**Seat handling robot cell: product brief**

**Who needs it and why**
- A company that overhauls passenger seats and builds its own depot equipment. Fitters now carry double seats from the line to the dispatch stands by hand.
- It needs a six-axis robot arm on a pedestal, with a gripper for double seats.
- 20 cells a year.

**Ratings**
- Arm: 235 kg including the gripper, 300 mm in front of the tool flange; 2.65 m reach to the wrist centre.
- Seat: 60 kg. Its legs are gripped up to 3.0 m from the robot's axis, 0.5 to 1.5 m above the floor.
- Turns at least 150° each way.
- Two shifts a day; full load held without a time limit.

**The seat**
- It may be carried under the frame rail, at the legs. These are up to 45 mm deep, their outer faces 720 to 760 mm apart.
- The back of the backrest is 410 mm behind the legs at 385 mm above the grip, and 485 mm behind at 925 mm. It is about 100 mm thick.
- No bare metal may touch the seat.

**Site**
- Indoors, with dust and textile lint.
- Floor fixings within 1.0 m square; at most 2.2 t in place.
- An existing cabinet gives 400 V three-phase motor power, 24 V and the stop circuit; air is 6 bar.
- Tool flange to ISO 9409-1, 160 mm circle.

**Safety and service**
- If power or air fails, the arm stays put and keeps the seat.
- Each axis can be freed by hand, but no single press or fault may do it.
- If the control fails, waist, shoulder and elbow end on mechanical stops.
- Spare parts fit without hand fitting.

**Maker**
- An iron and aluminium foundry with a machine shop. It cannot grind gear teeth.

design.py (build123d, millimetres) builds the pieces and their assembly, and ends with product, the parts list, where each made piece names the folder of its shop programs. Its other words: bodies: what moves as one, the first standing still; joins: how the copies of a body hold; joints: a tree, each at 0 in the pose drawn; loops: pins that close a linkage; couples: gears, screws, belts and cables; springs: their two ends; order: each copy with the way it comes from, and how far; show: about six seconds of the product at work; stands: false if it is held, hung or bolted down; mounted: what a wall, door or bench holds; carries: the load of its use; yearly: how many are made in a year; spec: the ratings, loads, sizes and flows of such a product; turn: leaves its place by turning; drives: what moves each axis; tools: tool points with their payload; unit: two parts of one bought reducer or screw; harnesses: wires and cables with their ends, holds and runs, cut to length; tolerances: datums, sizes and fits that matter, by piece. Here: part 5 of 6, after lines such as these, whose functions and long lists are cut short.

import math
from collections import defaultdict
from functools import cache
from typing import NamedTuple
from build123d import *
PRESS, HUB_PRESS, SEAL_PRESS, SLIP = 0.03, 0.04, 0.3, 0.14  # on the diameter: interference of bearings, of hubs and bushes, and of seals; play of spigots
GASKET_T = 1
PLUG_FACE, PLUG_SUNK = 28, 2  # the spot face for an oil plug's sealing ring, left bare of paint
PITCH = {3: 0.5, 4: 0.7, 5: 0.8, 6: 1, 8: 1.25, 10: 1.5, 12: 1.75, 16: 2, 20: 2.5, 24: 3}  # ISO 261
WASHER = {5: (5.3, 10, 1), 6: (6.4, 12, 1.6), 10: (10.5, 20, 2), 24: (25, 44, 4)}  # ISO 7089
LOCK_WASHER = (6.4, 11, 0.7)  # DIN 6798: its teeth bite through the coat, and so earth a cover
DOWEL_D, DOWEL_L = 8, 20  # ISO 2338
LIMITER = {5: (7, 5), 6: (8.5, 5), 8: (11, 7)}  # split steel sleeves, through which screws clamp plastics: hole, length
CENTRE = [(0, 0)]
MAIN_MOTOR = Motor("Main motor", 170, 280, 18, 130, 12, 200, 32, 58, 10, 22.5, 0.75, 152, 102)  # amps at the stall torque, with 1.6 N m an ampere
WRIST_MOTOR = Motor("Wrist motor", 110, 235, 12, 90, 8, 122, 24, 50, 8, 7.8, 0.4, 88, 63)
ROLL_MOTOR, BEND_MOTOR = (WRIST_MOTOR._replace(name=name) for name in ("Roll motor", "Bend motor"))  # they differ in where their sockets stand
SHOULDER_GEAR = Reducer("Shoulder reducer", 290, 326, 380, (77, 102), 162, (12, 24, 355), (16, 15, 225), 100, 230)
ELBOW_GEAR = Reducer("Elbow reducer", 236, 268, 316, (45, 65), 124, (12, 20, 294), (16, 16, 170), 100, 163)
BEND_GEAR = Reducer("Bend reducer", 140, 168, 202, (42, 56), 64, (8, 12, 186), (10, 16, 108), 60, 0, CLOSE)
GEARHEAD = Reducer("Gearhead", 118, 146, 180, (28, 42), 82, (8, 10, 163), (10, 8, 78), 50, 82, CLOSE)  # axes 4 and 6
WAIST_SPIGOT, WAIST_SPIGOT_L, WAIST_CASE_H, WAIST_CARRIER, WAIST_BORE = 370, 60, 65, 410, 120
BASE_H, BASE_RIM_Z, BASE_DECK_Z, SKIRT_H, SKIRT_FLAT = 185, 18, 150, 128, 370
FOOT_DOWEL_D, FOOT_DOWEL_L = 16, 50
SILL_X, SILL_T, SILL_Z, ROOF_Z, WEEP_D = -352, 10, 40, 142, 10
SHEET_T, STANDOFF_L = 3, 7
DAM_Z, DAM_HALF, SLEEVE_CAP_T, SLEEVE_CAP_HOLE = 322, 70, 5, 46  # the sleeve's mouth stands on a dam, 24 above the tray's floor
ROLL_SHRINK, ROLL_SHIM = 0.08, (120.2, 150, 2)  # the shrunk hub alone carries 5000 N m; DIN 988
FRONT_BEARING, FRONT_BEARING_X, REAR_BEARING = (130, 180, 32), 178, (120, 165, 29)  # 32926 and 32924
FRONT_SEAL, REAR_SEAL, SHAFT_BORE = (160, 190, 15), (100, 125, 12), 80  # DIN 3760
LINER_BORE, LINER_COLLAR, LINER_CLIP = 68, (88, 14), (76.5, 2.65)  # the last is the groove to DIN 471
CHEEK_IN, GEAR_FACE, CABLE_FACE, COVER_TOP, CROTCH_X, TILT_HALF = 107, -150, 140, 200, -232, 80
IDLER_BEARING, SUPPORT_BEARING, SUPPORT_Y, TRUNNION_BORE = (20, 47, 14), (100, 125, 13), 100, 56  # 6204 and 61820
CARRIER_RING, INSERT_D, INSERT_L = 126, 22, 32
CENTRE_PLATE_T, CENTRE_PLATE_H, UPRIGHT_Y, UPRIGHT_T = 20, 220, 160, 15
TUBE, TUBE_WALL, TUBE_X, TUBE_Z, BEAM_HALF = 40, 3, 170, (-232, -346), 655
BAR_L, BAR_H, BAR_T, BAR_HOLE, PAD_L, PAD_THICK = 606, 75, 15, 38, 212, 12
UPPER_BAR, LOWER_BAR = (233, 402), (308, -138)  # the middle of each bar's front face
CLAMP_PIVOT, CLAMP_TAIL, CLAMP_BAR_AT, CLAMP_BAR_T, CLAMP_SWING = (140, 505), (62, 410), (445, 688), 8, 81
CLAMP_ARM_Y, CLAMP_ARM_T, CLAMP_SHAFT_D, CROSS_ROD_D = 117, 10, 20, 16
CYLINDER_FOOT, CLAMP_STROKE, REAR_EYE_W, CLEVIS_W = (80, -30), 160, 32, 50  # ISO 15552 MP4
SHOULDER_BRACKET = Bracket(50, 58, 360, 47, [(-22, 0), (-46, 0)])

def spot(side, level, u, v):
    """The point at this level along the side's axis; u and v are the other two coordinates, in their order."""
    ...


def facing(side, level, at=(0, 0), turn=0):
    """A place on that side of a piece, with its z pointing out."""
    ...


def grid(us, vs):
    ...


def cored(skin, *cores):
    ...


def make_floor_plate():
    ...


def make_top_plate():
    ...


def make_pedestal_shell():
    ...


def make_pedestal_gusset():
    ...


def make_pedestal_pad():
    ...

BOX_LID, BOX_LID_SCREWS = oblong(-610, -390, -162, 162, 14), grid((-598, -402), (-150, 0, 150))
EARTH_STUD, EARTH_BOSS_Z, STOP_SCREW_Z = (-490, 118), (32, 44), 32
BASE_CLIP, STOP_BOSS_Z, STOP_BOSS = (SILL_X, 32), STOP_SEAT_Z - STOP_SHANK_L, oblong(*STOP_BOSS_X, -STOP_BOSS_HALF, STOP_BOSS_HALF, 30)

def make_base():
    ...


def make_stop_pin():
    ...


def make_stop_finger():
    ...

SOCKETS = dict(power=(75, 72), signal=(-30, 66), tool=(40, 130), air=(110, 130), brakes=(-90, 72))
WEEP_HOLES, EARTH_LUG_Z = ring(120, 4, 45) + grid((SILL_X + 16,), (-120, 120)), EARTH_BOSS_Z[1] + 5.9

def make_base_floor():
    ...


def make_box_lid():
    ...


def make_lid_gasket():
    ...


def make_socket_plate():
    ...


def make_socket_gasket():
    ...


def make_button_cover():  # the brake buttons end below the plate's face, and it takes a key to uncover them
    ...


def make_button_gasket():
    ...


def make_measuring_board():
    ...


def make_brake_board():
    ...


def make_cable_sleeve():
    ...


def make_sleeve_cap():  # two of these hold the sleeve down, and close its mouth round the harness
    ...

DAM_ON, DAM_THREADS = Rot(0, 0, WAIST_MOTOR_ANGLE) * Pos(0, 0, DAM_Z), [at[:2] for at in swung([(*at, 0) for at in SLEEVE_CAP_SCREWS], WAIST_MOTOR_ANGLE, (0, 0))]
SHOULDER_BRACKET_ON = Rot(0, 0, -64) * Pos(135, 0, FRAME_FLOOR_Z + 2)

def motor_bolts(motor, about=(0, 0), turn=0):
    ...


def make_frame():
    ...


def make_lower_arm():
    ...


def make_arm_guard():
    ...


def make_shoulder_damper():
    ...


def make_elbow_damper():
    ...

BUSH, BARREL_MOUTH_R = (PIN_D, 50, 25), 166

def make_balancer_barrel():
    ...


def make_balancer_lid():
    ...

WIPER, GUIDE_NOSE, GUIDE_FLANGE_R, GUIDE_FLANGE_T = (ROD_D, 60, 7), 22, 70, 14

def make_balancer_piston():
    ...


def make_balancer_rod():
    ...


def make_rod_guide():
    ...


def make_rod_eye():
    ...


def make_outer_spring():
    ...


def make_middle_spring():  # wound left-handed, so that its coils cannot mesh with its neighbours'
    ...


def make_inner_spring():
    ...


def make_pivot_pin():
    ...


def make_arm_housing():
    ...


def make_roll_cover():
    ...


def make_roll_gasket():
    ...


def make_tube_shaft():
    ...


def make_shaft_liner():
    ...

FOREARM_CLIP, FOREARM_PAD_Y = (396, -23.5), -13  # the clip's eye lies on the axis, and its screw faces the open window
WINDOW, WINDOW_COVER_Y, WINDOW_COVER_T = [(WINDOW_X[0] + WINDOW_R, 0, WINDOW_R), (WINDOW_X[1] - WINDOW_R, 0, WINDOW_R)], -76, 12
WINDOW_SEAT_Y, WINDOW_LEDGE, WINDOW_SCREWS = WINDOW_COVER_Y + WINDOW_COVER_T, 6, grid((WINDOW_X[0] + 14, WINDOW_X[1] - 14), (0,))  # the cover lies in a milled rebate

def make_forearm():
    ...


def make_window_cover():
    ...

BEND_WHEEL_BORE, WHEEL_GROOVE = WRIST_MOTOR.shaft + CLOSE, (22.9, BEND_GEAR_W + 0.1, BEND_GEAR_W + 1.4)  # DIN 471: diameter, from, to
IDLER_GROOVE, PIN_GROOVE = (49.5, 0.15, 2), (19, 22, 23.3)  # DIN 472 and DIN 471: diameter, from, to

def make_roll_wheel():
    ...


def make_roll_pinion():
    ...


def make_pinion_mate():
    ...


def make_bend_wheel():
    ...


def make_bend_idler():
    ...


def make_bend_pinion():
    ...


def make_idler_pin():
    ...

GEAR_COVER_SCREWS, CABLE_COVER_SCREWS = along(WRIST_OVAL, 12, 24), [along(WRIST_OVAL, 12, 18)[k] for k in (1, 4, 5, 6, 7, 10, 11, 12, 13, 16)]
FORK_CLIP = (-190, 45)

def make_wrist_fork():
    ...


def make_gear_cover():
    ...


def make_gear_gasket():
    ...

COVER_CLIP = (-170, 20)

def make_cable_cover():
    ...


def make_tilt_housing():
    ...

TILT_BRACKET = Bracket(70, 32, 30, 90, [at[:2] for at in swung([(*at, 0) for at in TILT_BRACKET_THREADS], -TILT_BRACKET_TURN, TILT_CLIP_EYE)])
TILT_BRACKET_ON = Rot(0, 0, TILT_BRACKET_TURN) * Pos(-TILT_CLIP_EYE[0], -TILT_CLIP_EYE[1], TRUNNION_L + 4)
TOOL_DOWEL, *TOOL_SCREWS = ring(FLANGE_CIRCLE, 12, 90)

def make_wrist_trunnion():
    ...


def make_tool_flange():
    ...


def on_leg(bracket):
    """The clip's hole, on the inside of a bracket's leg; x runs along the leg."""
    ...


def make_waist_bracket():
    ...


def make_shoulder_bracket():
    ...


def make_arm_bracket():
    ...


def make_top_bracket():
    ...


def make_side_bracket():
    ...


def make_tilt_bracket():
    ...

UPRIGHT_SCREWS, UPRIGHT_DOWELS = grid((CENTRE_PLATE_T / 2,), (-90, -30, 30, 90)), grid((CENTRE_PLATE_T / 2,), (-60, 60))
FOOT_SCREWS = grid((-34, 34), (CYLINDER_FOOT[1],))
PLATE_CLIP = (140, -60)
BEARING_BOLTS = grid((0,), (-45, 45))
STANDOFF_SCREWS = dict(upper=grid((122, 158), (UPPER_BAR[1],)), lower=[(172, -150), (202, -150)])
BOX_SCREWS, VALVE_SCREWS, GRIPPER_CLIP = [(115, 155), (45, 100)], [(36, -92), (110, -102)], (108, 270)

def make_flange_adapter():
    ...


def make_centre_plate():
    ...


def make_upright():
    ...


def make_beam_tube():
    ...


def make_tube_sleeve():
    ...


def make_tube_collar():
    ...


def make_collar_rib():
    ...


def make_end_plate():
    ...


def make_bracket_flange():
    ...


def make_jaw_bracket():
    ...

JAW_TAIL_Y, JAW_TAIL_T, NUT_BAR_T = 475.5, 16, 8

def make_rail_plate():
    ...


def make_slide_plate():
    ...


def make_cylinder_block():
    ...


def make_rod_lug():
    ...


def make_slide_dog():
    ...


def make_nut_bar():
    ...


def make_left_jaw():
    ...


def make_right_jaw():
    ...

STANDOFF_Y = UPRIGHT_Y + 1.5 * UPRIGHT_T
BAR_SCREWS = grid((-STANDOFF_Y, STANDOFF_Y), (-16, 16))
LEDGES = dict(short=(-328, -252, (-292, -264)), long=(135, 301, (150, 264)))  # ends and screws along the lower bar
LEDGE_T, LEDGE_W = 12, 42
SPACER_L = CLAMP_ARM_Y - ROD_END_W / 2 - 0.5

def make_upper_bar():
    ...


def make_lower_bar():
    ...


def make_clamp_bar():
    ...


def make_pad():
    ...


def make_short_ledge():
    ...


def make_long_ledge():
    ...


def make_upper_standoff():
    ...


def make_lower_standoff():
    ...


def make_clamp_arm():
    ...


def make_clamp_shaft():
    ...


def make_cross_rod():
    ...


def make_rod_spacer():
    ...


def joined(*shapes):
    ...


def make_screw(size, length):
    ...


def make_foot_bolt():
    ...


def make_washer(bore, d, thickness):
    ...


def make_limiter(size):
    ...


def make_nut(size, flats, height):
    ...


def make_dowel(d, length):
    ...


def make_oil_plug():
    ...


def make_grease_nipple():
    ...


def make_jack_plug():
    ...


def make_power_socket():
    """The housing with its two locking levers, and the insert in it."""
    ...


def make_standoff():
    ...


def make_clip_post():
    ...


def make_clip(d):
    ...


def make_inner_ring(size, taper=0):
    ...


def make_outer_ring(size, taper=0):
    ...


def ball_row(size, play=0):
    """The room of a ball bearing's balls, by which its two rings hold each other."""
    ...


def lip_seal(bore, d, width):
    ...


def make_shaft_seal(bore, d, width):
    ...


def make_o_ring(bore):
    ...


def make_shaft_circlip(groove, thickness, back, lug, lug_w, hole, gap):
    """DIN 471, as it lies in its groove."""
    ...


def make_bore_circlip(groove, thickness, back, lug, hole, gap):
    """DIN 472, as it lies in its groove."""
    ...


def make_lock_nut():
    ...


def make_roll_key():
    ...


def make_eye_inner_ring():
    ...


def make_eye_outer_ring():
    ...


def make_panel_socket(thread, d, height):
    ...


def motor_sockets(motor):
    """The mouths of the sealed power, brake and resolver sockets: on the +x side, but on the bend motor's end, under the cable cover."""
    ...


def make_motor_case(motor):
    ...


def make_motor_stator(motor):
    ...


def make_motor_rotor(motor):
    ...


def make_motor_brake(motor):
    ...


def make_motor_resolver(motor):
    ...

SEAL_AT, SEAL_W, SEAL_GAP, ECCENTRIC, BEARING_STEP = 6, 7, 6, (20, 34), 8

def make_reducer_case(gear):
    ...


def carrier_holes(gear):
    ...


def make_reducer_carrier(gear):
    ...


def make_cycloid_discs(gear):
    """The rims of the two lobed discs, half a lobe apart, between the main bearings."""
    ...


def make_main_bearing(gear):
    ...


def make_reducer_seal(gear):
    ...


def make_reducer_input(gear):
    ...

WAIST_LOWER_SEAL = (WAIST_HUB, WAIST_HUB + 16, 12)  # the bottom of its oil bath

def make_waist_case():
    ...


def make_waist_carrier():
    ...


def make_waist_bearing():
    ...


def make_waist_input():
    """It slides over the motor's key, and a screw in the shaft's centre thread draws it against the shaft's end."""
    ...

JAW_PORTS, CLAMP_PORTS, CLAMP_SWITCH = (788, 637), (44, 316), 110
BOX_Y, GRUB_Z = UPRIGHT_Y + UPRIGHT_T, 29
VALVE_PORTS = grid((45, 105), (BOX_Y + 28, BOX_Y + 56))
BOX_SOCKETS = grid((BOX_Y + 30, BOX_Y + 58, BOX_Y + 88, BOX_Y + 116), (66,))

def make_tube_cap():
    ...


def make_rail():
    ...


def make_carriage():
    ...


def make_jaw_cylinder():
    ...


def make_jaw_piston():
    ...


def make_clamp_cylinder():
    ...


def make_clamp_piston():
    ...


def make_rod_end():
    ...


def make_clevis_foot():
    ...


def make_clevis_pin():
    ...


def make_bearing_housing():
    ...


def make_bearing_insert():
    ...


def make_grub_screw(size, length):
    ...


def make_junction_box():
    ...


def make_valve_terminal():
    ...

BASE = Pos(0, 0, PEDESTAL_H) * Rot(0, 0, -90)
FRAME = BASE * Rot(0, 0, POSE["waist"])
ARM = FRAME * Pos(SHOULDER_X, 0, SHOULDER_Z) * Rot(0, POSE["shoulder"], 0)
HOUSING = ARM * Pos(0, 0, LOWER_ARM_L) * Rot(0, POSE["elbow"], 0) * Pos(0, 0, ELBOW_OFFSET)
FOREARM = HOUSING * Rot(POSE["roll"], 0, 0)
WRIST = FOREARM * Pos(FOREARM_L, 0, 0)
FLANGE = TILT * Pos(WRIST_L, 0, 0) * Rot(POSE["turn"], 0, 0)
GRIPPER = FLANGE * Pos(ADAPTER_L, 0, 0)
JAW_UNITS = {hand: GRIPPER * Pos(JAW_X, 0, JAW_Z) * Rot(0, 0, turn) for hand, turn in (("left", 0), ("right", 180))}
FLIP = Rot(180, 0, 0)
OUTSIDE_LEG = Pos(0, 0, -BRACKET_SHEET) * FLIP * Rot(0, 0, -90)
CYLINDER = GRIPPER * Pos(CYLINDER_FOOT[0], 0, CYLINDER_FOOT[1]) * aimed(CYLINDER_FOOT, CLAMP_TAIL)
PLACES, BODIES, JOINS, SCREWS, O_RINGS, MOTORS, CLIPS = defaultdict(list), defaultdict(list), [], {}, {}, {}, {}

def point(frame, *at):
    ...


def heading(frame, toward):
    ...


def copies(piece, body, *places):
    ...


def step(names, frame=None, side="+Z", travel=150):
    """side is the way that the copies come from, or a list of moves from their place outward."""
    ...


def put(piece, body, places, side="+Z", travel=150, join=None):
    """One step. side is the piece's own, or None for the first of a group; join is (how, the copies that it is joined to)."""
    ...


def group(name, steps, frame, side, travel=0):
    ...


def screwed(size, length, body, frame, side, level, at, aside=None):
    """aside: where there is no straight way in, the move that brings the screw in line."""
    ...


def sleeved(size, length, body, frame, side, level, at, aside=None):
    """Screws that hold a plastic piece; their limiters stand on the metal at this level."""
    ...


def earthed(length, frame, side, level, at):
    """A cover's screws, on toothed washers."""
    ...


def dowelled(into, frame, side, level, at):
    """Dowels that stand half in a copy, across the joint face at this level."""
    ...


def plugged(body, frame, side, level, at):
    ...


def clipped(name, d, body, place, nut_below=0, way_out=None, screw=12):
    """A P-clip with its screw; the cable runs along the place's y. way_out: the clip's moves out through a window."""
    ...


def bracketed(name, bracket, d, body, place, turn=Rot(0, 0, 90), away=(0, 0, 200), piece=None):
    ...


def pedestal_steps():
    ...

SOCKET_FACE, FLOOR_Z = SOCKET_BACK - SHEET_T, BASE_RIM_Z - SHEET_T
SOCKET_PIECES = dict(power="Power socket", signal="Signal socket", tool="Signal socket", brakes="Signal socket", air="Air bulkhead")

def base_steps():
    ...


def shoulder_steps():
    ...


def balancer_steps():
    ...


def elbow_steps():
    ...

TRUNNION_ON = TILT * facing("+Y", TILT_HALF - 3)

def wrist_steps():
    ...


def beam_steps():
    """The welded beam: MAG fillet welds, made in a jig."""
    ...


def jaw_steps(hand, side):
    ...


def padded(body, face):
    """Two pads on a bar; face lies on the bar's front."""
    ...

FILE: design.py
def clamp_steps():
    shaft, tail = (GRIPPER * facing("+Y", 0, at) for at in (CLAMP_PIVOT, CLAMP_TAIL))
    bar = GRIPPER * Pos(CLAMP_BAR_AT[0], 0, CLAMP_BAR_AT[1]) * Rot(0, 90, 0)
    units = [GRIPPER * facing(side, y, CLAMP_PIVOT, turn) for side, y, turn in (("-Y", UPRIGHT_Y, 0), ("+Y", -UPRIGHT_Y, 180))]
    cylinder = [step(copies("Clamp cylinder", "clamp cylinder", CYLINDER) + copies("Clamp piston", "clamp piston", CYLINDER)),
                put("Rod nut", "clamp piston", CYLINDER * Pos(0, 0, math.dist(CYLINDER_FOOT, CLAMP_TAIL) - 72)),
                put("Rod end", "clamp piston", CYLINDER * Pos(0, 0, math.dist(CYLINDER_FOOT, CLAMP_TAIL))), put("Cross rod", "clamp", tail, travel=200),
                *(put("Rod spacer", "clamp", tail * turn * Pos(0, 0, CLAMP_ARM_Y - SPACER_L)) for turn in (Rot(), FLIP))]
    steps = [put("Clamp shaft", "clamp", shaft, None),
             *(put("Clamp arm", "clamp", GRIPPER * Pos(0, y, 0), side, 60, ("weld", "Clamp shaft-1")) for side, y in (("+Y", CLAMP_ARM_Y), ("-Y", -CLAMP_ARM_Y - CLAMP_ARM_T))),
             put("Clamp bar", "clamp", bar, "+X", 30, ("weld", "Clamp arm-1", "Clamp arm-2")), *padded("clamp", bar * Pos(CLAMP_BAR_T, 0, 0)),
             *(step(copies("Bearing housing", "gripper", unit) + copies("Bearing insert", "clamp", unit), unit, "-Z", 50) for unit in units),
             *(put("Grub screw", "clamp", unit * facing("+X", 15.99, (0, GRUB_Z)), travel=40) for unit in units)]
    return [*group("clamp", steps, GRIPPER, "+Z", 250), *(screwed(10, 35, "gripper", unit, "-Z", -UPRIGHT_T, BEARING_BOLTS) for unit in units),
            *(put("Nut M10", "gripper", [unit * Pos(*at, 11) for at in BEARING_BOLTS], [(0, 0, 13), (150, 0, 0)]) for unit in units),
            *group("clamp cylinder", cylinder, GRIPPER, "+X", 300),
            *(screwed(10, 30, "clamp", tail, side, z, CENTRE) for side, z in (("+Z", CLAMP_ARM_Y + CLAMP_ARM_T), ("-Z", -CLAMP_ARM_Y - CLAMP_ARM_T))),
            put("Clevis pin", "gripper", GRIPPER * facing("-Y", -CLEVIS_W / 2, CYLINDER_FOOT), travel=60),
            put("Clevis circlip", "gripper", GRIPPER * facing("+Y", CLEVIS_W / 2 + 0.25, CYLINDER_FOOT), travel=20)]


def gripper_steps():
    steps = [put("Dowel 12x80", "gripper", FLANGE * facing("+X", -15, TOOL_DOWEL), join=("press", "Tool flange-1")),
             put("Flange adapter", "gripper", FLANGE * facing("+X", 0)), put("Centre plate", "gripper", GRIPPER, "+X"),
             screwed(12, 90, "gripper", GRIPPER, "+X", CENTRE_PLATE_T, TOOL_SCREWS),
             put("Clevis foot", "gripper", GRIPPER, "+X"), screwed(8, 25, "gripper", GRIPPER, "+X", CENTRE_PLATE_T + 10, FOOT_SCREWS)]
    sides = (("+Y", 1), ("-Y", -1))
    for side, s in sides:
        steps += [dowelled("Centre plate-1", GRIPPER, side, s * UPRIGHT_Y, UPRIGHT_DOWELS),
                  put("Upright", "gripper", GRIPPER * Pos(0, s * (UPRIGHT_Y + UPRIGHT_T / 2) - UPRIGHT_T / 2, 0), side), screwed(10, 35, "gripper", GRIPPER, side, s * BOX_Y, UPRIGHT_SCREWS)]
    steps += [*beam_steps(), put("Junction box", "gripper", GRIPPER, "+Y"), put("Valve terminal", "gripper", GRIPPER, "+Y"),
              screwed(6, 25, "gripper", GRIPPER, "-Y", UPRIGHT_Y, BOX_SCREWS + VALVE_SCREWS), *clamp_steps(),
              *clipped("gripper", 6, "gripper", GRIPPER * facing("+Y", BOX_Y, GRIPPER_CLIP, -90)),
              *clipped("plate", 21, "gripper", GRIPPER * facing("-X", 0, PLATE_CLIP, 180))]
    for which, (x, z) in dict(upper=UPPER_BAR, lower=LOWER_BAR).items():
        for side, s in sides:
            steps += [put(which.capitalize() + " standoff", "gripper", GRIPPER * Pos(0, s * STANDOFF_Y - UPRIGHT_T / 2, 0), side, 20),
                      screwed(8, 30, "gripper", GRIPPER, side, s * (BOX_Y + UPRIGHT_T), STANDOFF_SCREWS[which])]
        face = GRIPPER * Pos(x, 0, z)
        steps += [put(which.capitalize() + " bar", "gripper", face * Pos(-BAR_T, 0, 0), "+X"), screwed(6, 20, "gripper", face, "+X", -6.5, BAR_SCREWS), *padded("gripper", face)]
    below = GRIPPER * Pos(LOWER_BAR[0] - BAR_T, 0, LOWER_BAR[1] - BAR_H / 2 - LEDGE_T)
    for which, (*_, screws) in LEDGES.items():
        steps += [put(which.capitalize() + " ledge", "gripper", below, "-Z", 20), *sleeved(5, 12, "gripper", below, "-Z", LEDGE_T, grid((BAR_T / 2,), screws))]
    return steps + jaw_steps("left", 1) + jaw_steps("right", -1)


def closing_steps():
    """The harness is drawn in before these clamps and covers go on. Its base end goes down the cable sleeve on a draw cord, and straight back to the lid's opening."""
    out_of_tray = (-70, -450, 60)
    return [*clipped("base", 38, "base", BASE * Pos(*BASE_CLIP, SILL_Z) * Rot(0, 0, -90), way_out=[(0, 0, 10), (0, -100, 0), (0, 0, 160)]),
            plugged("base", BASE, "+Z", ROOF_Z - PLUG_SUNK, [BASE_CLIP]),
            *(step(copies("Sleeve cap", "frame", FRAME * DAM_ON * Rot(0, 0, a)), FRAME, [(0, 0, 40), out_of_tray]) for a in (270, 90)),
            *sleeved(6, 16, "frame", FRAME, "+Z", DAM_Z, DAM_THREADS, out_of_tray),
            *clipped("forearm", 21, "forearm", FOREARM * facing("+Y", FOREARM_PAD_Y, FOREARM_CLIP, -90), way_out=[(0, 0, 10), (9, 40, 0), (0, 0, 100)]),
            *bracketed("tilt", TILT_BRACKET, 12, "tilt housing", TRUNNION_ON * TILT_BRACKET_ON, OUTSIDE_LEG),
            put("Window cover", "forearm", FOREARM * Pos(0, WINDOW_COVER_Y, 0), "-Y", 30), *sleeved(6, 16, "forearm", FOREARM, "-Y", WINDOW_SEAT_Y, WINDOW_SCREWS),
            *clipped("fork", 12, "forearm", WRIST * facing("+Y", CABLE_FACE, FORK_CLIP, 90)),
            put("Cable cover", "forearm", WRIST, "+Y", 50), screwed(6, 30, "forearm", WRIST, "+Y", CABLE_FACE + 18, CABLE_COVER_SCREWS),
            *clipped("cover", 21, "forearm", WRIST * facing("+Y", COVER_TOP, COVER_CLIP, 90), screw=10),
            put("Lid gasket", "base", BASE * Pos(0, 0, BASE_H), travel=30), put("Box lid", "base", BASE * Pos(0, 0, BASE_H + GASKET_T), travel=30),
            *earthed(16, BASE, "+Z", BASE_H + GASKET_T + SHEET_T, BOX_LID_SCREWS)]

ORDER = [*pedestal_steps(), *base_steps(), *shoulder_steps(), *balancer_steps(), *elbow_steps(), *wrist_steps(), *gripper_steps(), *closing_steps()]


# ================================================================ wiring
# Supply rails, all from the controller's cabinet, which has the six drives and the stop circuit that cuts them:
#   400 V three-phase, 22.5 A at stall to each of axes 1 to 3 and 7.8 A to each of axes 4 to 6, and 2.4 times that for seconds: power socket,
#     four screened single-core torsion cables a motor, of which the earth one also earths the casting that carries the motor; the base has a stud of its own
#   24 V brakes, 3.5 A, switched by the stop circuit's two contactors: brakes socket, brake board (a fuse and a suppressor for each brake), one cable a motor
#   24 V brake release by hand: brakes socket, brake board (a 5 A fuse; the enabling button's relay in series with each brake's own)
#   24 V measuring, 0.2 A, with RS-485 at 20 Mbit/s: signal socket, measuring board (a 0.3 A fuse), one screened cable a resolver
#   24 V tool, 0.5 A, with the fieldbus: tool socket, junction box; from there to the valve terminal and the cylinders' switches
#   Air, 6 bar: bulkhead fitting, 8 mm hose, valve terminal; a red and a blue hose to each cylinder
def fork_at(frame, at, toward):
    return {"at": point(frame, *at), "along": heading(frame, toward)}


def outlet(copy, by, frame, at, side, **more):
    return {"on": copy, "by": by, "at": point(frame, *at), "out": heading(frame, side), **more}


def led(frame, *points):
    return [point(frame, *at) for at in points]


def panel_end(key, by):
    """A socket on the base is the harness' own plug."""
    piece = SOCKET_PIECES[key]
    number = [k for k, p in SOCKET_PIECES.items() if p == piece].index(key) + 1
    return outlet("Socket plate-1", by, BASE, (SOCKET_FACE + 16, *SOCKETS[key]), "+X", drawn=f"{piece}-{number}", keyed="coded insert")


def cable(kind, start, end, nets, colours, amps, first_pin=1):
    cores = [[net, str(first_pin + k), str(k + 1), colour, 0 if net == "PE" else amps] for k, (net, colour) in enumerate(zip(nets.split(), colours.split()))]
    return {"kind": kind, "from": start, "to": end, "cores": cores}


def singles(line):
    """A cable of its own for each core; the plugs' glands have four-hole seals."""
    return [{**line, "cores": [core]} for core in line["cores"]]


def hose(colour, d, start, end):
    return {"kind": f"{colour} PU hose {d}x{d - 2}", "d": d, "from": start, "to": end}


def covered(cover, *runs):
    return [{"via": run, "cover": cover} for run in runs]


def harness(name, ends, holds, runs, cables, wires=()):
    # The order screws the P-clips that stand in the open down with their links; the fitter closes them round the harness as he draws that in
    return {"name": name, "after": "@right jaw unit", "ends": ends, "holds": holds, "runs": runs, "cables": cables, "wires": list(wires)}


# Each axis' tails: power, brake and resolver at the motor; brake and resolver at the boards.
TAILS = dict(waist=(200, 195, 195, 120, 140), shoulder=(140, 165, 170, 115, 130), elbow=(119, 175, 200, 115, 120),
             roll=(130, 135, 140, 120, 115), bend=(130, 125, 130, 135, 115), turn=(45, 60, 60, 145, 115))
PLUGS = {MAIN_MOTOR: ("M40 4", "M12 2", "M12 6"), **dict.fromkeys((ROLL_MOTOR, BEND_MOTOR, WRIST_MOTOR), ("M12 power 4", "M8 3", "M8 6"))}  # IP67; power 630 V
EXITS = dict(waist="+Z", shoulder="-Z", elbow="+Z", roll="+Z", bend="+X")  # of the angled plugs
CONDUIT = "conduit 16"


def arm_harness():
    """Twist counts only where the bundle lies along an axis. Waist: 170 degrees on 570 mm, 298 a metre; the thickest cable bears 340. Roll: 300 on 750 mm, 400 a metre against 418."""
    ends = {"power": {**panel_end("power", "heavy-duty 25"), "amps": 40}, "tool": panel_end("tool", "M17 4"), "air": outlet("Air bulkhead-1", "fitting", BASE, (SOCKET_FACE + 16, *SOCKETS["air"]), "+X"),
            "earth": outlet("Earth stud-1", "ring M6", BASE, (*EARTH_STUD, EARTH_LUG_Z), "-X", row=heading(BASE, "+Z")),
            "box": outlet("Junction box-1", "M12 4", GRIPPER, (50, BOX_Y + 40, 190), "+Z"), "valves": outlet("Valve terminal-1", "fitting", GRIPPER, (50, BOX_Y + 100, -86), "+Y")}
    cables, runs = [cable("4x0.34 screened PTFE robot cable", "tool", "box", "TOOL24V TOOL0V BUS+ BUS-", "brown blue white black", 0.5), hose("black", 8, "air", "valves")], []
    for k, (axis, tails) in enumerate(TAILS.items(), 1):
        motor, place, case = (MOTORS[axis][key] for key in ("motor", "place", "case"))
        for role, by, at, tail in zip("MBR", PLUGS[motor], motor_sockets(motor), tails):
            angled = {"exit": heading(place, EXITS[axis])} if axis in EXITS else {}
            ends[f"{role}{k}"] = outlet(case, by, place, at, "+Z" if motor is BEND_MOTOR else "+X", **angled)
            runs.append(["tilt" if axis == "turn" else f"motor {k}", tail, f"{role}{k}"])
        for role, board, tail in zip(("brake", "resolver"), ("Brake board-1", "Measuring board-1"), tails[3:]):
            ends[f"{role} {k}"] = {"board": board, "ref": f"J{k}", "keyed": "numbered sleeve"}
            runs.append([f"{role} {k}", tail, role + "s"])
        cables += [*singles(cable(f"1x{6 if motor is MAIN_MOTOR else 1} screened PTFE robot cable", "power", f"M{k}", f"U{k} V{k} W{k} PE", "brown black grey green-yellow", motor.amps, 4 * k - 3)),
                   cable("2x0.34 robot cable", f"brake {k}", f"B{k}", f"BRAKE{k} GND", "red blue", motor.brake_amps),
                   cable("6x0.14 screened PTFE robot cable", f"resolver {k}", f"R{k}", f"EXC{1 + k // 4} RET{1 + k // 4} SIN{k} GND COS{k} GND", "white brown green yellow grey pink", 0.02)]
    holds = {**{name: hold for name, hold in CLIPS.items() if name.split()[0] not in JAW_UNITS},
             "brakes": fork_at(BASE, (-500, -45, 118), "+X"), "resolvers": fork_at(BASE, (-475, -45, 85), (1, 0.5, 0)),
             "crank": {"tie": "Shoulder bracket-1", **fork_at(FRAME * SHOULDER_BRACKET_ON * on_leg(SHOULDER_BRACKET), (-100, 22, 16), "+X")},  # keeps the bundle under the crank's path
             "motor 1": fork_at(FRAME, (-150, 70, 860), (-0.7, 0.3, -0.6)), "motor 2": fork_at(FRAME, (165, 170, 770), (0.4, 1, 0)),
             "motor 3": fork_at(HOUSING, (146, 331, -97), "-Z"), "motor 4": fork_at(HOUSING, (65, 305, -55), (-1, 0, 0.25)),
             "motor 5": fork_at(WRIST, (-398, 90, 0), (0.5, 0.85, 0))}
    runs += [*covered("ties", ["power", 285, "base"], ["brakes", 175, "base"], ["resolvers", 140, "base"]), ["tool", 290, "base"], ["air", 310, "base"], ["power", 130, "earth"],
             *covered("ties", ["waist", 305, *led(FRAME, (-50, 20, 860)), "motor 1"], ["waist", 335, *led(FRAME, (20, 45, 800), (85, 120, 800)), "motor 2"]),
             ["shoulder", 350, *led(FRAME, (215, -372, 670), (290, -345, 760)), "hub"],
             ["arm", 780, *led(HOUSING, (-120, -400, -40), (-20, -400, 140), (120, -290, 210)), "top"],
             ["side", 111, "motor 3"], ["side", 105, "motor 4"],
             ["fork", 430, *led(WRIST, (-90, 160, 60), (0, 166, 78), (68, 174, 36), (48, 180, -20), (8, 170, -12)), "tilt"],
             ["gripper", 295, *led(GRIPPER, (165, 230, 290), (110, 270, 285), (55, 225, 280)), "box"],
             *covered("braid", ["base", 915, *led(BASE, (-140, 0, 52), (-40, 0, 90), (0, 0, 190), (0, 0, DAM_Z)), "waist"],
                      ["waist", 330, *led(FRAME, (30, -55, 800)), "drop", 360, *led(FRAME, (55, -100, 500), (95, -170, 455)), "crank", 101, "shoulder"],
                      ["rear", 1115, *led(HOUSING, (-440, 35, 0), (-360, 0, 0), (0, 0, 0)), "forearm"],
                      ["hub", 1150, *led(ARM, (45, -300, 400), (30, -285, 800), (-10, -255, 1060)), "arm"],
                      ["top", 530, *led(HOUSING, (177, 20, 165), (165, 200, 135)), "side"],
                      ["side", 460, *led(HOUSING, (85, 285, -100), (-100, 275, -155)), "lobe"],
                      ["lobe", 385, *led(HOUSING, (-340, 240, -160), (-440, 200, -65)), "rear"],
                      ["forearm", 475, *led(WRIST, (-500, 0, 0)), "motor 5"], ["motor 5", 260, *led(WRIST, (-365, 140, 22), (-310, 158, 40)), "fork"]),
             *covered(CONDUIT, ["forearm", 720, *led(FOREARM, (455, 50, -8), (570, 165, 0), (820, 230, 0)), "cover"],
                      ["cover", 1250, *led(GRIPPER, (-300, 280, -50), (-230, 380, 30), (-170, 380, 180), (-100, 260, 280), (-40, 140, 190)), "plate"]),
             ["plate", 640, *led(GRIPPER, (-20, 135, -135), (-25, 195, -100), (-20, 195, 150), (10, 192, 275)), "gripper"],
             ["plate", 420, *led(GRIPPER, (-15, 140, -160), (0, 250, -175), (35, 345, -115)), "valves"]]
    return harness("Arm", ends, holds, runs, cables, [["PE", "power.25", "earth.1", "6 mm2 green-yellow"]])


def jaw_harness(hand, side, k):
    unit, cylinder, valves = JAW_UNITS[hand], f"Jaw cylinder-{k}", VALVE_PORTS[2 - k::2]
    ends = {"sensor": outlet("Junction box-1", "M8 4", GRIPPER, (140, *BOX_SOCKETS[4 - k]), "+X", keyed="numbered sleeve"), "switches": outlet(cylinder, "lead", unit, (0, 755, 4), "+Z")}
    for colour, valve, port in zip(("red", "blue"), valves, JAW_PORTS):
        ends.update({colour + " valve": outlet("Valve terminal-1", "fitting", GRIPPER, (*valve, -128), "-Z"), colour + " port": outlet(cylinder, "fitting", unit, (0, port, 12), "+Z")})
    ties, (red, blue, sensor) = {"left": ((420,), (275, 255, 450)), "right": ((50, -420), (295, 290, 580))}[hand]
    holds = {f"tie {n}": {"tie": "Beam tube-1", **fork_at(GRIPPER, (TUBE_X - TUBE / 2 - 7, y, TUBE_Z[0]), "+Y")} for n, y in enumerate(ties, 1)}
    behind_upright = led(GRIPPER, (82, 170, -250)) * (side < 0)
    runs = [["red valve", red, *behind_upright, "tie 1"], ["blue valve", blue, *behind_upright, "tie 1"],
            ["sensor", sensor, *led(GRIPPER, (200, 310 - 15 * k, 10), (140, 300 - 10 * k, -150), (110, 285 + side * 35, -215)), *behind_upright, "tie 1"],
            *[["tie 1", 500, *led(GRIPPER, (85, -170, -255)), "tie 2"]] * (side < 0),
            [f"tie {len(ties)}", 375, *led(GRIPPER, (160, side * 550, -190), (235, side * 612, -186)), "root"], ["root", 435, "tip"],
            *covered("twisted", ["tip", 115, *led(GRIPPER, (772, side * 635, -396)), "breakout"]),
            ["breakout", 140, "red port"], ["breakout", 205, *led(GRIPPER, (725, side * 725, -432), (700, side * 680, -425)), "blue port"], ["breakout", 115, "switches"]]
    cables = [*(hose(c, 6, c + " valve", c + " port") for c in ("red", "blue")), cable("4x0.14 cable", "sensor", "switches", "TOOL24V OPEN TOOL0V SHUT", "brown white blue black", 0.03)]
    holds.update(root=CLIPS[hand + " 0"], tip=CLIPS[hand + " 1"], breakout=fork_at(GRIPPER, (765, side * 685, -418), (-0.45, side, -0.3)))
    return harness(hand.capitalize() + " jaw", ends, holds, runs, cables)


def lead_harness(name, start, end, length, points, line):
    return harness(name, {"start": start, "end": end}, {}, [["start", length, *led(GRIPPER, *points), "end"]], [line])


HARNESSES = [
    arm_harness(), jaw_harness("left", 1, 1), jaw_harness("right", -1, 2),
    harness("Brake supply", {"socket": panel_end("brakes", "M17 4"), "board": {"board": "Brake board-1", "ref": "J7"}}, {}, [["socket", 150, *led(BASE, (-560, -38, 88)), "board"]],
            [cable("3x0.75 cable", "socket", "board", "IN GND RELEASE", "red blue white", 3.5)]),
    harness("Link", {"socket": panel_end("signal", "M17 4"), "board": {"board": "Measuring board-1", "ref": "J7"}}, {}, [["socket", 115, *led(BASE, (-565, -22, 75)), "board"]],
            [cable("4x0.14 screened twisted-pair cable", "socket", "board", "IN GND A B", "red blue white green", 0.2)]),
    *(lead_harness(f"Clamp hose {colour}", outlet("Valve terminal-1", "fitting", GRIPPER, (144, BOX_Y + y, -76), "+X"), outlet("Clamp cylinder-1", "fitting", CYLINDER, (52, 0, port), "+X"),
                   length, [(225, 170, z), (205, 50, port - 40)], hose(colour, 6, "start", "end"))
      for colour, y, z, port, length in zip(("blue", "red"), (28, 56), (-30, 30), CLAMP_PORTS, (345, 565))),
    lead_harness("Clamp switches", outlet("Junction box-1", "M8 4", GRIPPER, (140, *BOX_SOCKETS[0]), "+X", keyed="numbered sleeve"), outlet("Clamp cylinder-1", "lead", CYLINDER, (38, 0, CLAMP_SWITCH), "+X"),
                 300, [(220, 150, 60), (180, 30, 70)], cable("4x0.14 robot cable", "start", "end", "TOOL24V OPEN TOOL0V SHUT", "brown white blue black", 0.03)),
    lead_harness("Valves", outlet("Junction box-1", "M12 8", GRIPPER, (140, *BOX_SOCKETS[1]), "+X"), outlet("Valve terminal-1", "lead", GRIPPER, (128, BOX_Y + 62, -36), "+X"),
                 200, [(225, BOX_Y + 60, 15)], cable("8x0.14 cable", "start", "end", "Y1 Y2 Y3 Y4 Y5 Y6 TOOL0V PRESSURE", "white brown green yellow grey pink blue red", 0.15))]


def placed(piece, shape):
    return [place * shape for place in PLACES[piece]]


if __name__ == "__main__":
    assembly = Compound(children=[
        *placed("Floor plate", make_floor_plate()),  # Floor plate
        *placed("Pedestal shell", make_pedestal_shell()),  # Pedestal shell
        *placed("Top plate", make_top_plate()),  # Top plate
        *placed("Pedestal gusset", make_pedestal_gusset()),  # Pedestal gusset
        *placed("Pedestal pad", make_pedestal_pad()),  # Pedestal pad
        *placed("Dowel 16x50", make_dowel(FOOT_DOWEL_D, FOOT_DOWEL_L)),  # Dowel 16x50
        *placed("Base", make_base()),  # Base
        *placed("O-ring 24", make_o_ring(24)),  # O-ring 24
        *placed("Waist reducer case", make_waist_case()),  # Waist reducer case
        *placed("Waist reducer bearing", make_waist_bearing()),  # Waist reducer bearing
        *placed("Waist reducer seal", lip_seal(WAIST_CARRIER, WAIST_CARRIER + 2 * SEAL_GAP, 12)),  # Waist reducer seal
        *placed("Waist reducer lower seal", lip_seal(*WAIST_LOWER_SEAL)),  # Waist reducer lower seal
        *placed("Waist reducer carrier", make_waist_carrier()),  # Waist reducer carrier
        *placed("Waist reducer input", make_waist_input()),  # Waist reducer input
        *placed("Screw M16x55", make_screw(16, 55)),  # Screw M16x55
        *placed("Oil plug", make_oil_plug()),  # Oil plug
        *placed("Stop pin", make_stop_pin()),  # Stop pin
        *placed("Pin screw", make_grub_screw(8, 16)),  # Pin screw
        *placed("Base floor", make_base_floor()),  # Base floor
        *placed("Standoff", make_standoff()),  # Standoff
        *placed("Measuring board", make_measuring_board()),  # Measuring board
        *placed("Screw M3x6", make_screw(3, 6)),  # Screw M3x6
        *placed("Earth stud", make_screw(6, 25)),  # Earth stud
        *placed("Lock washer", make_washer(*LOCK_WASHER)),  # Lock washer
        *placed("Nut M6", make_nut(6, 10, 5.2)),  # Nut M6
        *placed("Clip 38", make_clip(38)),  # Clip 38
        *placed("Screw M6x16", make_screw(6, 16)),  # Screw M6x16
        *placed("Screw M6x12", make_screw(6, 12)),  # Screw M6x12
        *placed("Socket plate", make_socket_plate()),  # Socket plate
        *placed("Brake board", make_brake_board()),  # Brake board
        *placed("Socket gasket", make_socket_gasket()),  # Socket gasket
        *placed("Button gasket", make_button_gasket()),  # Button gasket
        *placed("Button cover", make_button_cover()),  # Button cover
        *placed("Screw M4x8", make_screw(4, 8)),  # Screw M4x8
        *placed("Power socket", make_power_socket()),  # Power socket
        *placed("Signal socket", make_panel_socket(20, 23, 24)),  # Signal socket
        *placed("Signal socket nut", make_nut(20, 24, 5)),  # Signal socket nut
        *placed("Air bulkhead", make_panel_socket(16, 14, 18)),  # Air bulkhead
        *placed("Air bulkhead nut", make_nut(16, 19, 5)),  # Air bulkhead nut
        *placed("Foot washer", make_washer(*WASHER[24])),  # Foot washer
        *placed("Foot bolt", make_foot_bolt()),  # Foot bolt
        *placed("O-ring 68", make_o_ring(68)),  # O-ring 68
        *placed("Frame", make_frame()),  # Frame
        *placed("Stop finger", make_stop_finger()),  # Stop finger
        *placed("Screw M16x60", make_screw(16, 60)),  # Screw M16x60
        *placed("Cable sleeve", make_cable_sleeve()),  # Cable sleeve
        *placed("Sleeve cap", make_sleeve_cap()),  # Sleeve cap
        *placed("Waist bracket", make_waist_bracket()),  # Waist bracket
        *placed("Main motor case", make_motor_case(MAIN_MOTOR)),  # Main motor case
        *placed("Main motor stator", make_motor_stator(MAIN_MOTOR)),  # Main motor stator
        *placed("Main motor brake", make_motor_brake(MAIN_MOTOR)),  # Main motor brake
        *placed("Main motor resolver", make_motor_resolver(MAIN_MOTOR)),  # Main motor resolver
        *placed("Main motor rotor", make_motor_rotor(MAIN_MOTOR)),  # Main motor rotor
        *placed("O-ring 136", make_o_ring(136)),  # O-ring 136
        *placed("Screw M12x35", make_screw(12, 35)),  # Screw M12x35
        *placed("Shoulder reducer case", make_reducer_case(SHOULDER_GEAR)),  # Shoulder reducer case
        *placed("Shoulder reducer seal", make_reducer_seal(SHOULDER_GEAR)),  # Shoulder reducer seal
        *placed("Shoulder reducer bearing", make_main_bearing(SHOULDER_GEAR)),  # Shoulder reducer bearing
        *placed("Shoulder reducer carrier", make_reducer_carrier(SHOULDER_GEAR)),  # Shoulder reducer carrier
        *placed("Shoulder reducer discs", make_cycloid_discs(SHOULDER_GEAR)),  # Shoulder reducer discs
        *placed("Shoulder reducer input", make_reducer_input(SHOULDER_GEAR)),  # Shoulder reducer input
        *placed("O-ring 320", make_o_ring(320)),  # O-ring 320
        *placed("Screw M12x45", make_screw(12, 45)),  # Screw M12x45
        *placed("Lower arm", make_lower_arm()),  # Lower arm
        *placed("Shoulder damper", make_shoulder_damper()),  # Shoulder damper
        *placed("Elbow damper", make_elbow_damper()),  # Elbow damper
        *placed("Washer M6", make_washer(*WASHER[6])),  # Washer M6
        *placed("Arm guard", make_arm_guard()),  # Arm guard
        *placed("Limiter M8", make_limiter(8)),  # Limiter M8
        *placed("Screw M8x20", make_screw(8, 20)),  # Screw M8x20
        *placed("Clip post", make_clip_post()),  # Clip post
        *placed("Clip 30", make_clip(30)),  # Clip 30
        *placed("Balancer barrel", make_balancer_barrel()),  # Balancer barrel
        *placed("Trunnion bush", make_washer(BUSH[0], BUSH[1] + HUB_PRESS, BUSH[2])),  # Trunnion bush
        *placed("Rod guide", make_rod_guide()),  # Rod guide
        *placed("Grease nipple", make_grease_nipple()),  # Grease nipple
        *placed("Rod wiper", make_shaft_seal(*WIPER)),  # Rod wiper
        *placed("Jack plug", make_jack_plug()),  # Jack plug
        *placed("Screw M10x30", make_screw(10, 30)),  # Screw M10x30
        *placed("Outer spring", make_outer_spring()),  # Outer spring
        *placed("Middle spring", make_middle_spring()),  # Middle spring
        *placed("Inner spring", make_inner_spring()),  # Inner spring
        *placed("Balancer rod", make_balancer_rod()),  # Balancer rod
        *placed("Balancer piston", make_balancer_piston()),  # Balancer piston
        *placed("Screw M20x50", make_screw(20, 50)),  # Screw M20x50
        *placed("Rod eye", make_rod_eye()),  # Rod eye
        *placed("Eye bearing inner ring", make_eye_inner_ring()),  # Eye bearing inner ring
        *placed("Eye bearing outer ring", make_eye_outer_ring()),  # Eye bearing outer ring
        *placed("Balancer lid", make_balancer_lid()),  # Balancer lid
        *placed("Screw M10x25", make_screw(10, 25)),  # Screw M10x25
        *placed("Pivot pin", make_pivot_pin()),  # Pivot pin
        *placed("Pin washer", make_washer(17, 50, 3)),  # Pin washer
        *placed("Screw M16x25", make_screw(16, 25)),  # Screw M16x25
        *placed("Shoulder bracket", make_shoulder_bracket()),  # Shoulder bracket
        *placed("Gearhead case", make_reducer_case(GEARHEAD)),  # Gearhead case
        *placed("Gearhead seal", make_reducer_seal(GEARHEAD)),  # Gearhead seal
        *placed("Gearhead bearing", make_main_bearing(GEARHEAD)),  # Gearhead bearing
        *placed("Gearhead carrier", make_reducer_carrier(GEARHEAD)),  # Gearhead carrier
        *placed("Gearhead discs", make_cycloid_discs(GEARHEAD)),  # Gearhead discs
        *placed("Gearhead input", make_reducer_input(GEARHEAD)),  # Gearhead input
        *placed("O-ring 140", make_o_ring(140)),  # O-ring 140
        *placed("Roll motor case", make_motor_case(ROLL_MOTOR)),  # Roll motor case
        *placed("Roll motor stator", make_motor_stator(ROLL_MOTOR)),  # Roll motor stator
        *placed("Roll motor brake", make_motor_brake(ROLL_MOTOR)),  # Roll motor brake
        *placed("Roll motor resolver", make_motor_resolver(ROLL_MOTOR)),  # Roll motor resolver
        *placed("Roll motor rotor", make_motor_rotor(ROLL_MOTOR)),  # Roll motor rotor
        *placed("O-ring 96", make_o_ring(96)),  # O-ring 96
        *placed("Screw M8x25", make_screw(8, 25)),  # Screw M8x25
        *placed("Tube shaft", make_tube_shaft()),  # Tube shaft
        *placed("Shaft liner", make_shaft_liner()),  # Shaft liner
        *placed("Liner circlip", make_shaft_circlip(LINER_CLIP[0], 2.5, 7.4, 8.6, 8, 3, 8)),  # Liner circlip
        *placed("Forearm", make_forearm()),  # Forearm
        *placed("Clip 21", make_clip(21)),  # Clip 21
        *placed("Front seal", make_shaft_seal(*FRONT_SEAL)),  # Front seal
        *placed("Front bearing inner ring", make_inner_ring(FRONT_BEARING, 0.22)),  # Front bearing inner ring
        *placed("Front bearing outer ring", make_outer_ring(FRONT_BEARING, 0.22)),  # Front bearing outer ring
        *placed("Arm housing", make_arm_housing()),  # Arm housing
        *placed("Rear bearing inner ring", make_inner_ring(REAR_BEARING, 0.22)),  # Rear bearing inner ring
        *placed("Rear bearing outer ring", make_outer_ring(REAR_BEARING, 0.22)),  # Rear bearing outer ring
        *placed("Screw M8x30", make_screw(8, 30)),  # Screw M8x30
        *placed("Roll key", make_roll_key()),  # Roll key
        *placed("Roll shim", make_washer(*ROLL_SHIM)),  # Roll shim
        *placed("Roll wheel", make_roll_wheel()),  # Roll wheel
        *placed("Lock nut", make_lock_nut()),  # Lock nut
        *placed("Locking screw", make_grub_screw(8, 16)),  # Locking screw
        *placed("Roll pinion", make_roll_pinion()),  # Roll pinion
        *placed("Pinion mate", make_pinion_mate()),  # Pinion mate
        *placed("Screw M10x50", make_screw(10, 50)),  # Screw M10x50
        *placed("Dowel 8x20", make_dowel(DOWEL_D, DOWEL_L)),  # Dowel 8x20
        *placed("Roll gasket", make_roll_gasket()),  # Roll gasket
        *placed("Roll cover", make_roll_cover()),  # Roll cover
        *placed("Screw M8x50", make_screw(8, 50)),  # Screw M8x50
        *placed("Rear seal", make_shaft_seal(*REAR_SEAL)),  # Rear seal
        *placed("Elbow reducer case", make_reducer_case(ELBOW_GEAR)),  # Elbow reducer case
        *placed("Elbow reducer seal", make_reducer_seal(ELBOW_GEAR)),  # Elbow reducer seal
        *placed("Elbow reducer bearing", make_main_bearing(ELBOW_GEAR)),  # Elbow reducer bearing
        *placed("Elbow reducer carrier", make_reducer_carrier(ELBOW_GEAR)),  # Elbow reducer carrier
        *placed("Elbow reducer discs", make_cycloid_discs(ELBOW_GEAR)),  # Elbow reducer discs
        *placed("Elbow reducer input", make_reducer_input(ELBOW_GEAR)),  # Elbow reducer input
        *placed("O-ring 262", make_o_ring(262)),  # O-ring 262
        *placed("Screw M12x40", make_screw(12, 40)),  # Screw M12x40
        *placed("Arm bracket", make_arm_bracket()),  # Arm bracket
        *placed("Top bracket", make_top_bracket()),  # Top bracket
        *placed("Side bracket", make_side_bracket()),  # Side bracket
        *placed("Wrist motor case", make_motor_case(WRIST_MOTOR)),  # Wrist motor case
        *placed("Wrist motor stator", make_motor_stator(WRIST_MOTOR)),  # Wrist motor stator
        *placed("Wrist motor brake", make_motor_brake(WRIST_MOTOR)),  # Wrist motor brake
        *placed("Wrist motor resolver", make_motor_resolver(WRIST_MOTOR)),  # Wrist motor resolver
        *placed("Wrist motor rotor", make_motor_rotor(WRIST_MOTOR)),  # Wrist motor rotor
        *placed("Tilt housing", make_tilt_housing()),  # Tilt housing
        *placed("Tool flange", make_tool_flange()),  # Tool flange
        *placed("Wrist fork", make_wrist_fork()),  # Wrist fork
        *placed("Thread insert", make_washer(16, INSERT_D, INSERT_L)),  # Thread insert
        *placed("Bend reducer case", make_reducer_case(BEND_GEAR)),  # Bend reducer case
        *placed("Bend reducer seal", make_reducer_seal(BEND_GEAR)),  # Bend reducer seal
        *placed("Bend reducer bearing", make_main_bearing(BEND_GEAR)),  # Bend reducer bearing
        *placed("Bend reducer carrier", make_reducer_carrier(BEND_GEAR)),  # Bend reducer carrier
        *placed("Bend reducer discs", make_cycloid_discs(BEND_GEAR)),  # Bend reducer discs
        *placed("Bend reducer input", make_reducer_input(BEND_GEAR)),  # Bend reducer input
        *placed("O-ring 162", make_o_ring(162)),  # O-ring 162
        *placed("O-ring 126", make_o_ring(CARRIER_RING)),  # O-ring 126
        *placed("Screw M10x80", make_screw(10, 80)),  # Screw M10x80
        *placed("Support bearing inner ring", joined(make_inner_ring(SUPPORT_BEARING), ball_row(SUPPORT_BEARING))),  # Support bearing inner ring
        *placed("Support bearing outer ring", cored(make_outer_ring(SUPPORT_BEARING), ball_row(SUPPORT_BEARING, 0.03))),  # Support bearing outer ring
        *placed("Wrist trunnion", make_wrist_trunnion()),  # Wrist trunnion
        *placed("Screw M8x45", make_screw(8, 45)),  # Screw M8x45
        *placed("Bend motor case", make_motor_case(BEND_MOTOR)),  # Bend motor case
        *placed("Bend motor stator", make_motor_stator(BEND_MOTOR)),  # Bend motor stator
        *placed("Bend motor brake", make_motor_brake(BEND_MOTOR)),  # Bend motor brake
        *placed("Bend motor resolver", make_motor_resolver(BEND_MOTOR)),  # Bend motor resolver
        *placed("Bend motor rotor", make_motor_rotor(BEND_MOTOR)),  # Bend motor rotor
        *placed("Bend wheel", make_bend_wheel()),  # Bend wheel
        *placed("Wheel circlip", make_shaft_circlip(WHEEL_GROOVE[0], 1.2, 3, 4.4, 4.4, 2, 4)),  # Wheel circlip
        *placed("Bend pinion", make_bend_pinion()),  # Bend pinion
        *placed("Idler pin", make_idler_pin()),  # Idler pin
        *placed("Bend idler", make_bend_idler()),  # Bend idler
        *placed("Idler bearing inner ring", make_inner_ring(IDLER_BEARING)),  # Idler bearing inner ring
        *placed("Idler bearing outer ring", make_outer_ring(IDLER_BEARING)),  # Idler bearing outer ring
        *placed("Bore circlip", make_bore_circlip(IDLER_GROOVE[0], 1.75, 4.4, 6.4, 2.5, 7.3)),  # Bore circlip
        *placed("Shaft circlip", make_shaft_circlip(PIN_GROOVE[0], 1.2, 2.6, 4, 4, 2, 3.6)),  # Shaft circlip
        *placed("Gear gasket", make_gear_gasket()),  # Gear gasket
        *placed("Gear cover", make_gear_cover()),  # Gear cover
        *placed("Dowel 12x30", make_dowel(12, 30)),  # Dowel 12x30
        *placed("Dowel 12x80", make_dowel(12, 80)),  # Dowel 12x80
        *placed("Flange adapter", make_flange_adapter()),  # Flange adapter
        *placed("Centre plate", make_centre_plate()),  # Centre plate
        *placed("Screw M12x90", make_screw(12, 90)),  # Screw M12x90
        *placed("Clevis foot", make_clevis_foot()),  # Clevis foot
        *placed("Upright", make_upright()),  # Upright
        *placed("Screw M10x35", make_screw(10, 35)),  # Screw M10x35
        *placed("Beam tube", make_beam_tube()),  # Beam tube
        *placed("Tube collar", make_tube_collar()),  # Tube collar
        *placed("Collar rib", make_collar_rib()),  # Collar rib
        *placed("Junction box", make_junction_box()),  # Junction box
        *placed("Valve terminal", make_valve_terminal()),  # Valve terminal
        *placed("Screw M6x25", make_screw(6, 25)),  # Screw M6x25
        *placed("Clamp cylinder", make_clamp_cylinder()),  # Clamp cylinder
        *placed("Clamp piston", make_clamp_piston()),  # Clamp piston
        *placed("Rod nut", make_nut(16, 24, 8)),  # Rod nut
        *placed("Rod end", make_rod_end()),  # Rod end
        *placed("Cross rod", make_cross_rod()),  # Cross rod
        *placed("Rod spacer", make_rod_spacer()),  # Rod spacer
        *placed("Clamp shaft", make_clamp_shaft()),  # Clamp shaft
        *placed("Clamp arm", make_clamp_arm()),  # Clamp arm
        *placed("Clamp bar", make_clamp_bar()),  # Clamp bar
        *placed("Pad", make_pad()),  # Pad
        *placed("Limiter M6", make_limiter(6)),  # Limiter M6
        *placed("Bearing housing", make_bearing_housing()),  # Bearing housing
        *placed("Bearing insert", make_bearing_insert()),  # Bearing insert
        *placed("Grub screw", make_grub_screw(6, 6)),  # Grub screw
        *placed("Nut M10", make_nut(10, 16, 8.4)),  # Nut M10
        *placed("Clevis pin", make_clevis_pin()),  # Clevis pin
        *placed("Clevis circlip", make_shaft_circlip(11.5, 1, 1.8, 3.3, 3.4, 1.7, 3.3)),  # Clevis circlip
        *placed("Clip 6", make_clip(6)),  # Clip 6
        *placed("Upper standoff", make_upper_standoff()),  # Upper standoff
        *placed("Upper bar", make_upper_bar()),  # Upper bar
        *placed("Screw M6x20", make_screw(6, 20)),  # Screw M6x20
        *placed("Lower standoff", make_lower_standoff()),  # Lower standoff
        *placed("Lower bar", make_lower_bar()),  # Lower bar
        *placed("Short ledge", make_short_ledge()),  # Short ledge
        *placed("Limiter M5", make_limiter(5)),  # Limiter M5
        *placed("Screw M5x12", make_screw(5, 12)),  # Screw M5x12
        *placed("Long ledge", make_long_ledge()),  # Long ledge
        *placed("Cylinder block", make_cylinder_block()),  # Cylinder block
        *placed("Jaw cylinder", make_jaw_cylinder()),  # Jaw cylinder
        *placed("Jaw piston", make_jaw_piston()),  # Jaw piston
        *placed("Jaw bracket", make_jaw_bracket()),  # Jaw bracket
        *placed("Bracket flange", make_bracket_flange()),  # Bracket flange
        *placed("Rail plate", make_rail_plate()),  # Rail plate
        *placed("Rod lug", make_rod_lug()),  # Rod lug
        *placed("Jaw rod nut", make_nut(10, 17, 6)),  # Jaw rod nut
        *placed("Rail", make_rail()),  # Rail
        *placed("Screw M5x20", make_screw(5, 20)),  # Screw M5x20
        *placed("Carriage", make_carriage()),  # Carriage
        *placed("Left jaw", make_left_jaw()),  # Left jaw
        *placed("Jaw limiter", make_washer(6.4, LIMITER[6][0], JAW_TAIL_T)),  # Jaw limiter
        *placed("Nut bar", make_nut_bar()),  # Nut bar
        *placed("Screw M6x35", make_screw(6, 35)),  # Screw M6x35
        *placed("Slide dog", make_slide_dog()),  # Slide dog
        *placed("Screw M6x30", make_screw(6, 30)),  # Screw M6x30
        *placed("Slide plate", make_slide_plate()),  # Slide plate
        *placed("Washer M5", make_washer(*WASHER[5])),  # Washer M5
        *placed("Screw M5x18", make_screw(5, 18)),  # Screw M5x18
        *placed("Clip 12", make_clip(12)),  # Clip 12
        *placed("Tube sleeve", make_tube_sleeve()),  # Tube sleeve
        *placed("Tube cap", make_tube_cap()),  # Tube cap
        *placed("End plate", make_end_plate()),  # End plate
        *placed("Washer M10", make_washer(*WASHER[10])),  # Washer M10
        *placed("Screw M10x60", make_screw(10, 60)),  # Screw M10x60
        *placed("Right jaw", make_right_jaw()),  # Right jaw
        *placed("Tilt bracket", make_tilt_bracket()),  # Tilt bracket
        *placed("Window cover", make_window_cover()),  # Window cover
        *placed("Cable cover", make_cable_cover()),  # Cable cover

        *placed("Screw M6x10", make_screw(6, 10)),  # Screw M6x10
        *placed("Lid gasket", make_lid_gasket()),  # Lid gasket
        *placed("Box lid", make_box_lid()),  # Box lid
    ])

# ================================================================ product
WHITE, BLACK, DARK = "#ecece8 paint", "#17181c paint", "#2b2e33 paint"
IRON, STEEL, ALLOY, CAST_ALLOY, GEAR_STEEL, ACETAL = "ductile iron", "mild steel S235", "aluminium 6061-T6", "aluminium A356", "case-hardening steel 16MnCr5", "acetal (POM)"
POLYURETHANE, GASKET_PAPER = "TPU", "card"  # 95 Shore A; oil-proof, and hard enough for the screws' load
MADE = [(STEEL, DARK, "Floor plate, Top plate, Pedestal shell, Pedestal gusset, Pedestal pad"),
        (IRON, WHITE, "Base, Frame, Lower arm, Balancer barrel, Arm housing, Forearm, Tilt housing"),
        (CAST_ALLOY, WHITE, "Roll cover, Wrist fork, Gear cover, Cable cover"),
        (STEEL, WHITE, "Base floor, Box lid, Socket plate, Button cover, Balancer lid, Waist bracket, Shoulder bracket, Arm bracket, Top bracket, Side bracket, Tilt bracket"),
        (STEEL, "#e0a800 paint", "Stop pin"), ("steel C45", WHITE, "Rod eye"),
        ("steel C45", "blackened steel", "Balancer piston, Idler pin, Wrist trunnion, Tool flange, Cross rod"),
        ("alloy steel 42CrMo4", "steel", "Tube shaft"), ("alloy steel 42CrMo4", "chrome", "Balancer rod"), ("alloy steel 42CrMo4", WHITE, "Pivot pin, Stop finger"),
        ("phosphor bronze", WHITE, "Rod guide"), ("spring steel", "blackened steel", "Outer spring, Middle spring, Inner spring"),
        (GASKET_PAPER, "#3a3d40 plastic", "Roll gasket, Gear gasket"), ("rubber NBR", "black rubber", "Lid gasket, Socket gasket, Button gasket"),
        (GEAR_STEEL, "steel", "Roll wheel, Roll pinion, Pinion mate, Bend wheel, Bend idler, Bend pinion"),
        ("PA6", "black plastic", "Cable sleeve, Arm guard, Rod spacer"), (POLYURETHANE, "grey plastic", "Shoulder damper, Elbow damper"), (ACETAL, "black plastic", "Window cover"),
        ("FR4", "green plastic", "Measuring board, Brake board"),
        (ALLOY, "aluminium", "Flange adapter, Centre plate, Upright, End plate, Rail plate, Slide plate"),
        (ALLOY, BLACK, "Bracket flange, Jaw bracket, Cylinder block, Rod lug, Slide dog, Upper standoff, Lower standoff"), (ALLOY, DARK, "Upper bar, Lower bar"),
        (STEEL, BLACK, "Beam tube, Tube collar, Collar rib, Tube sleeve"), (STEEL, "blackened steel", "Nut bar"), (STEEL, DARK, "Clamp arm, Clamp shaft, Clamp bar"),
        (ACETAL, "#e6dfc8 plastic", "Pad, Short ledge, Long ledge"), ("PA6", "#12a866 plastic", "Left jaw, Right jaw"),
        ("PA6", "black plastic", "Shaft liner"), (ACETAL, "black plastic", "Sleeve cap")]


def thread(d, start, end, male=False, pitch=0):
    return {"male": male, "d": d, "pitch": pitch or PITCH[d], "from": list(start), "to": list(end)}


def tapped(d, axis, at, start, end):
    return [thread(d, spot(axis, start, *p), spot(axis, end, *p)) for p in at]


def bought(name, grams, finish="steel", material="steel", threads=()):
    return {"bought": name, "material": material, "finish": finish, "grams": grams, "threads": list(threads)}


def motor_pieces(motor, name, grams):
    looks = dict(case=(WHITE, "aluminium"), stator=("copper", "steel"), rotor=("steel", "steel"), brake=("blackened steel", "steel"), resolver=("zinc steel", "steel"))
    return {f"{motor.name} {part}": bought(name, g, *look) for (part, look), g in zip(looks.items(), grams)}


def reducer_pieces(gear, name, grams):
    size = gear.carrier_screws[0]
    case = tapped(WRIST_MOTOR.bolt, "Z", motor_bolts(WRIST_MOTOR), gear.length, gear.length - 15) if gear is GEARHEAD else ()
    carrier = () if gear is BEND_GEAR else tapped(size, "Z", carrier_holes(gear), 0, 2 * size)
    looks = dict(case=(WHITE, "steel", case), carrier=("steel", "steel", carrier), discs=("ground steel",), bearing=("ground steel",), seal=("black rubber", "rubber FKM"), input=("steel",))
    return {f"{gear.name} {part}": bought(name, g, *look) for (part, look), g in zip(looks.items(), grams)}
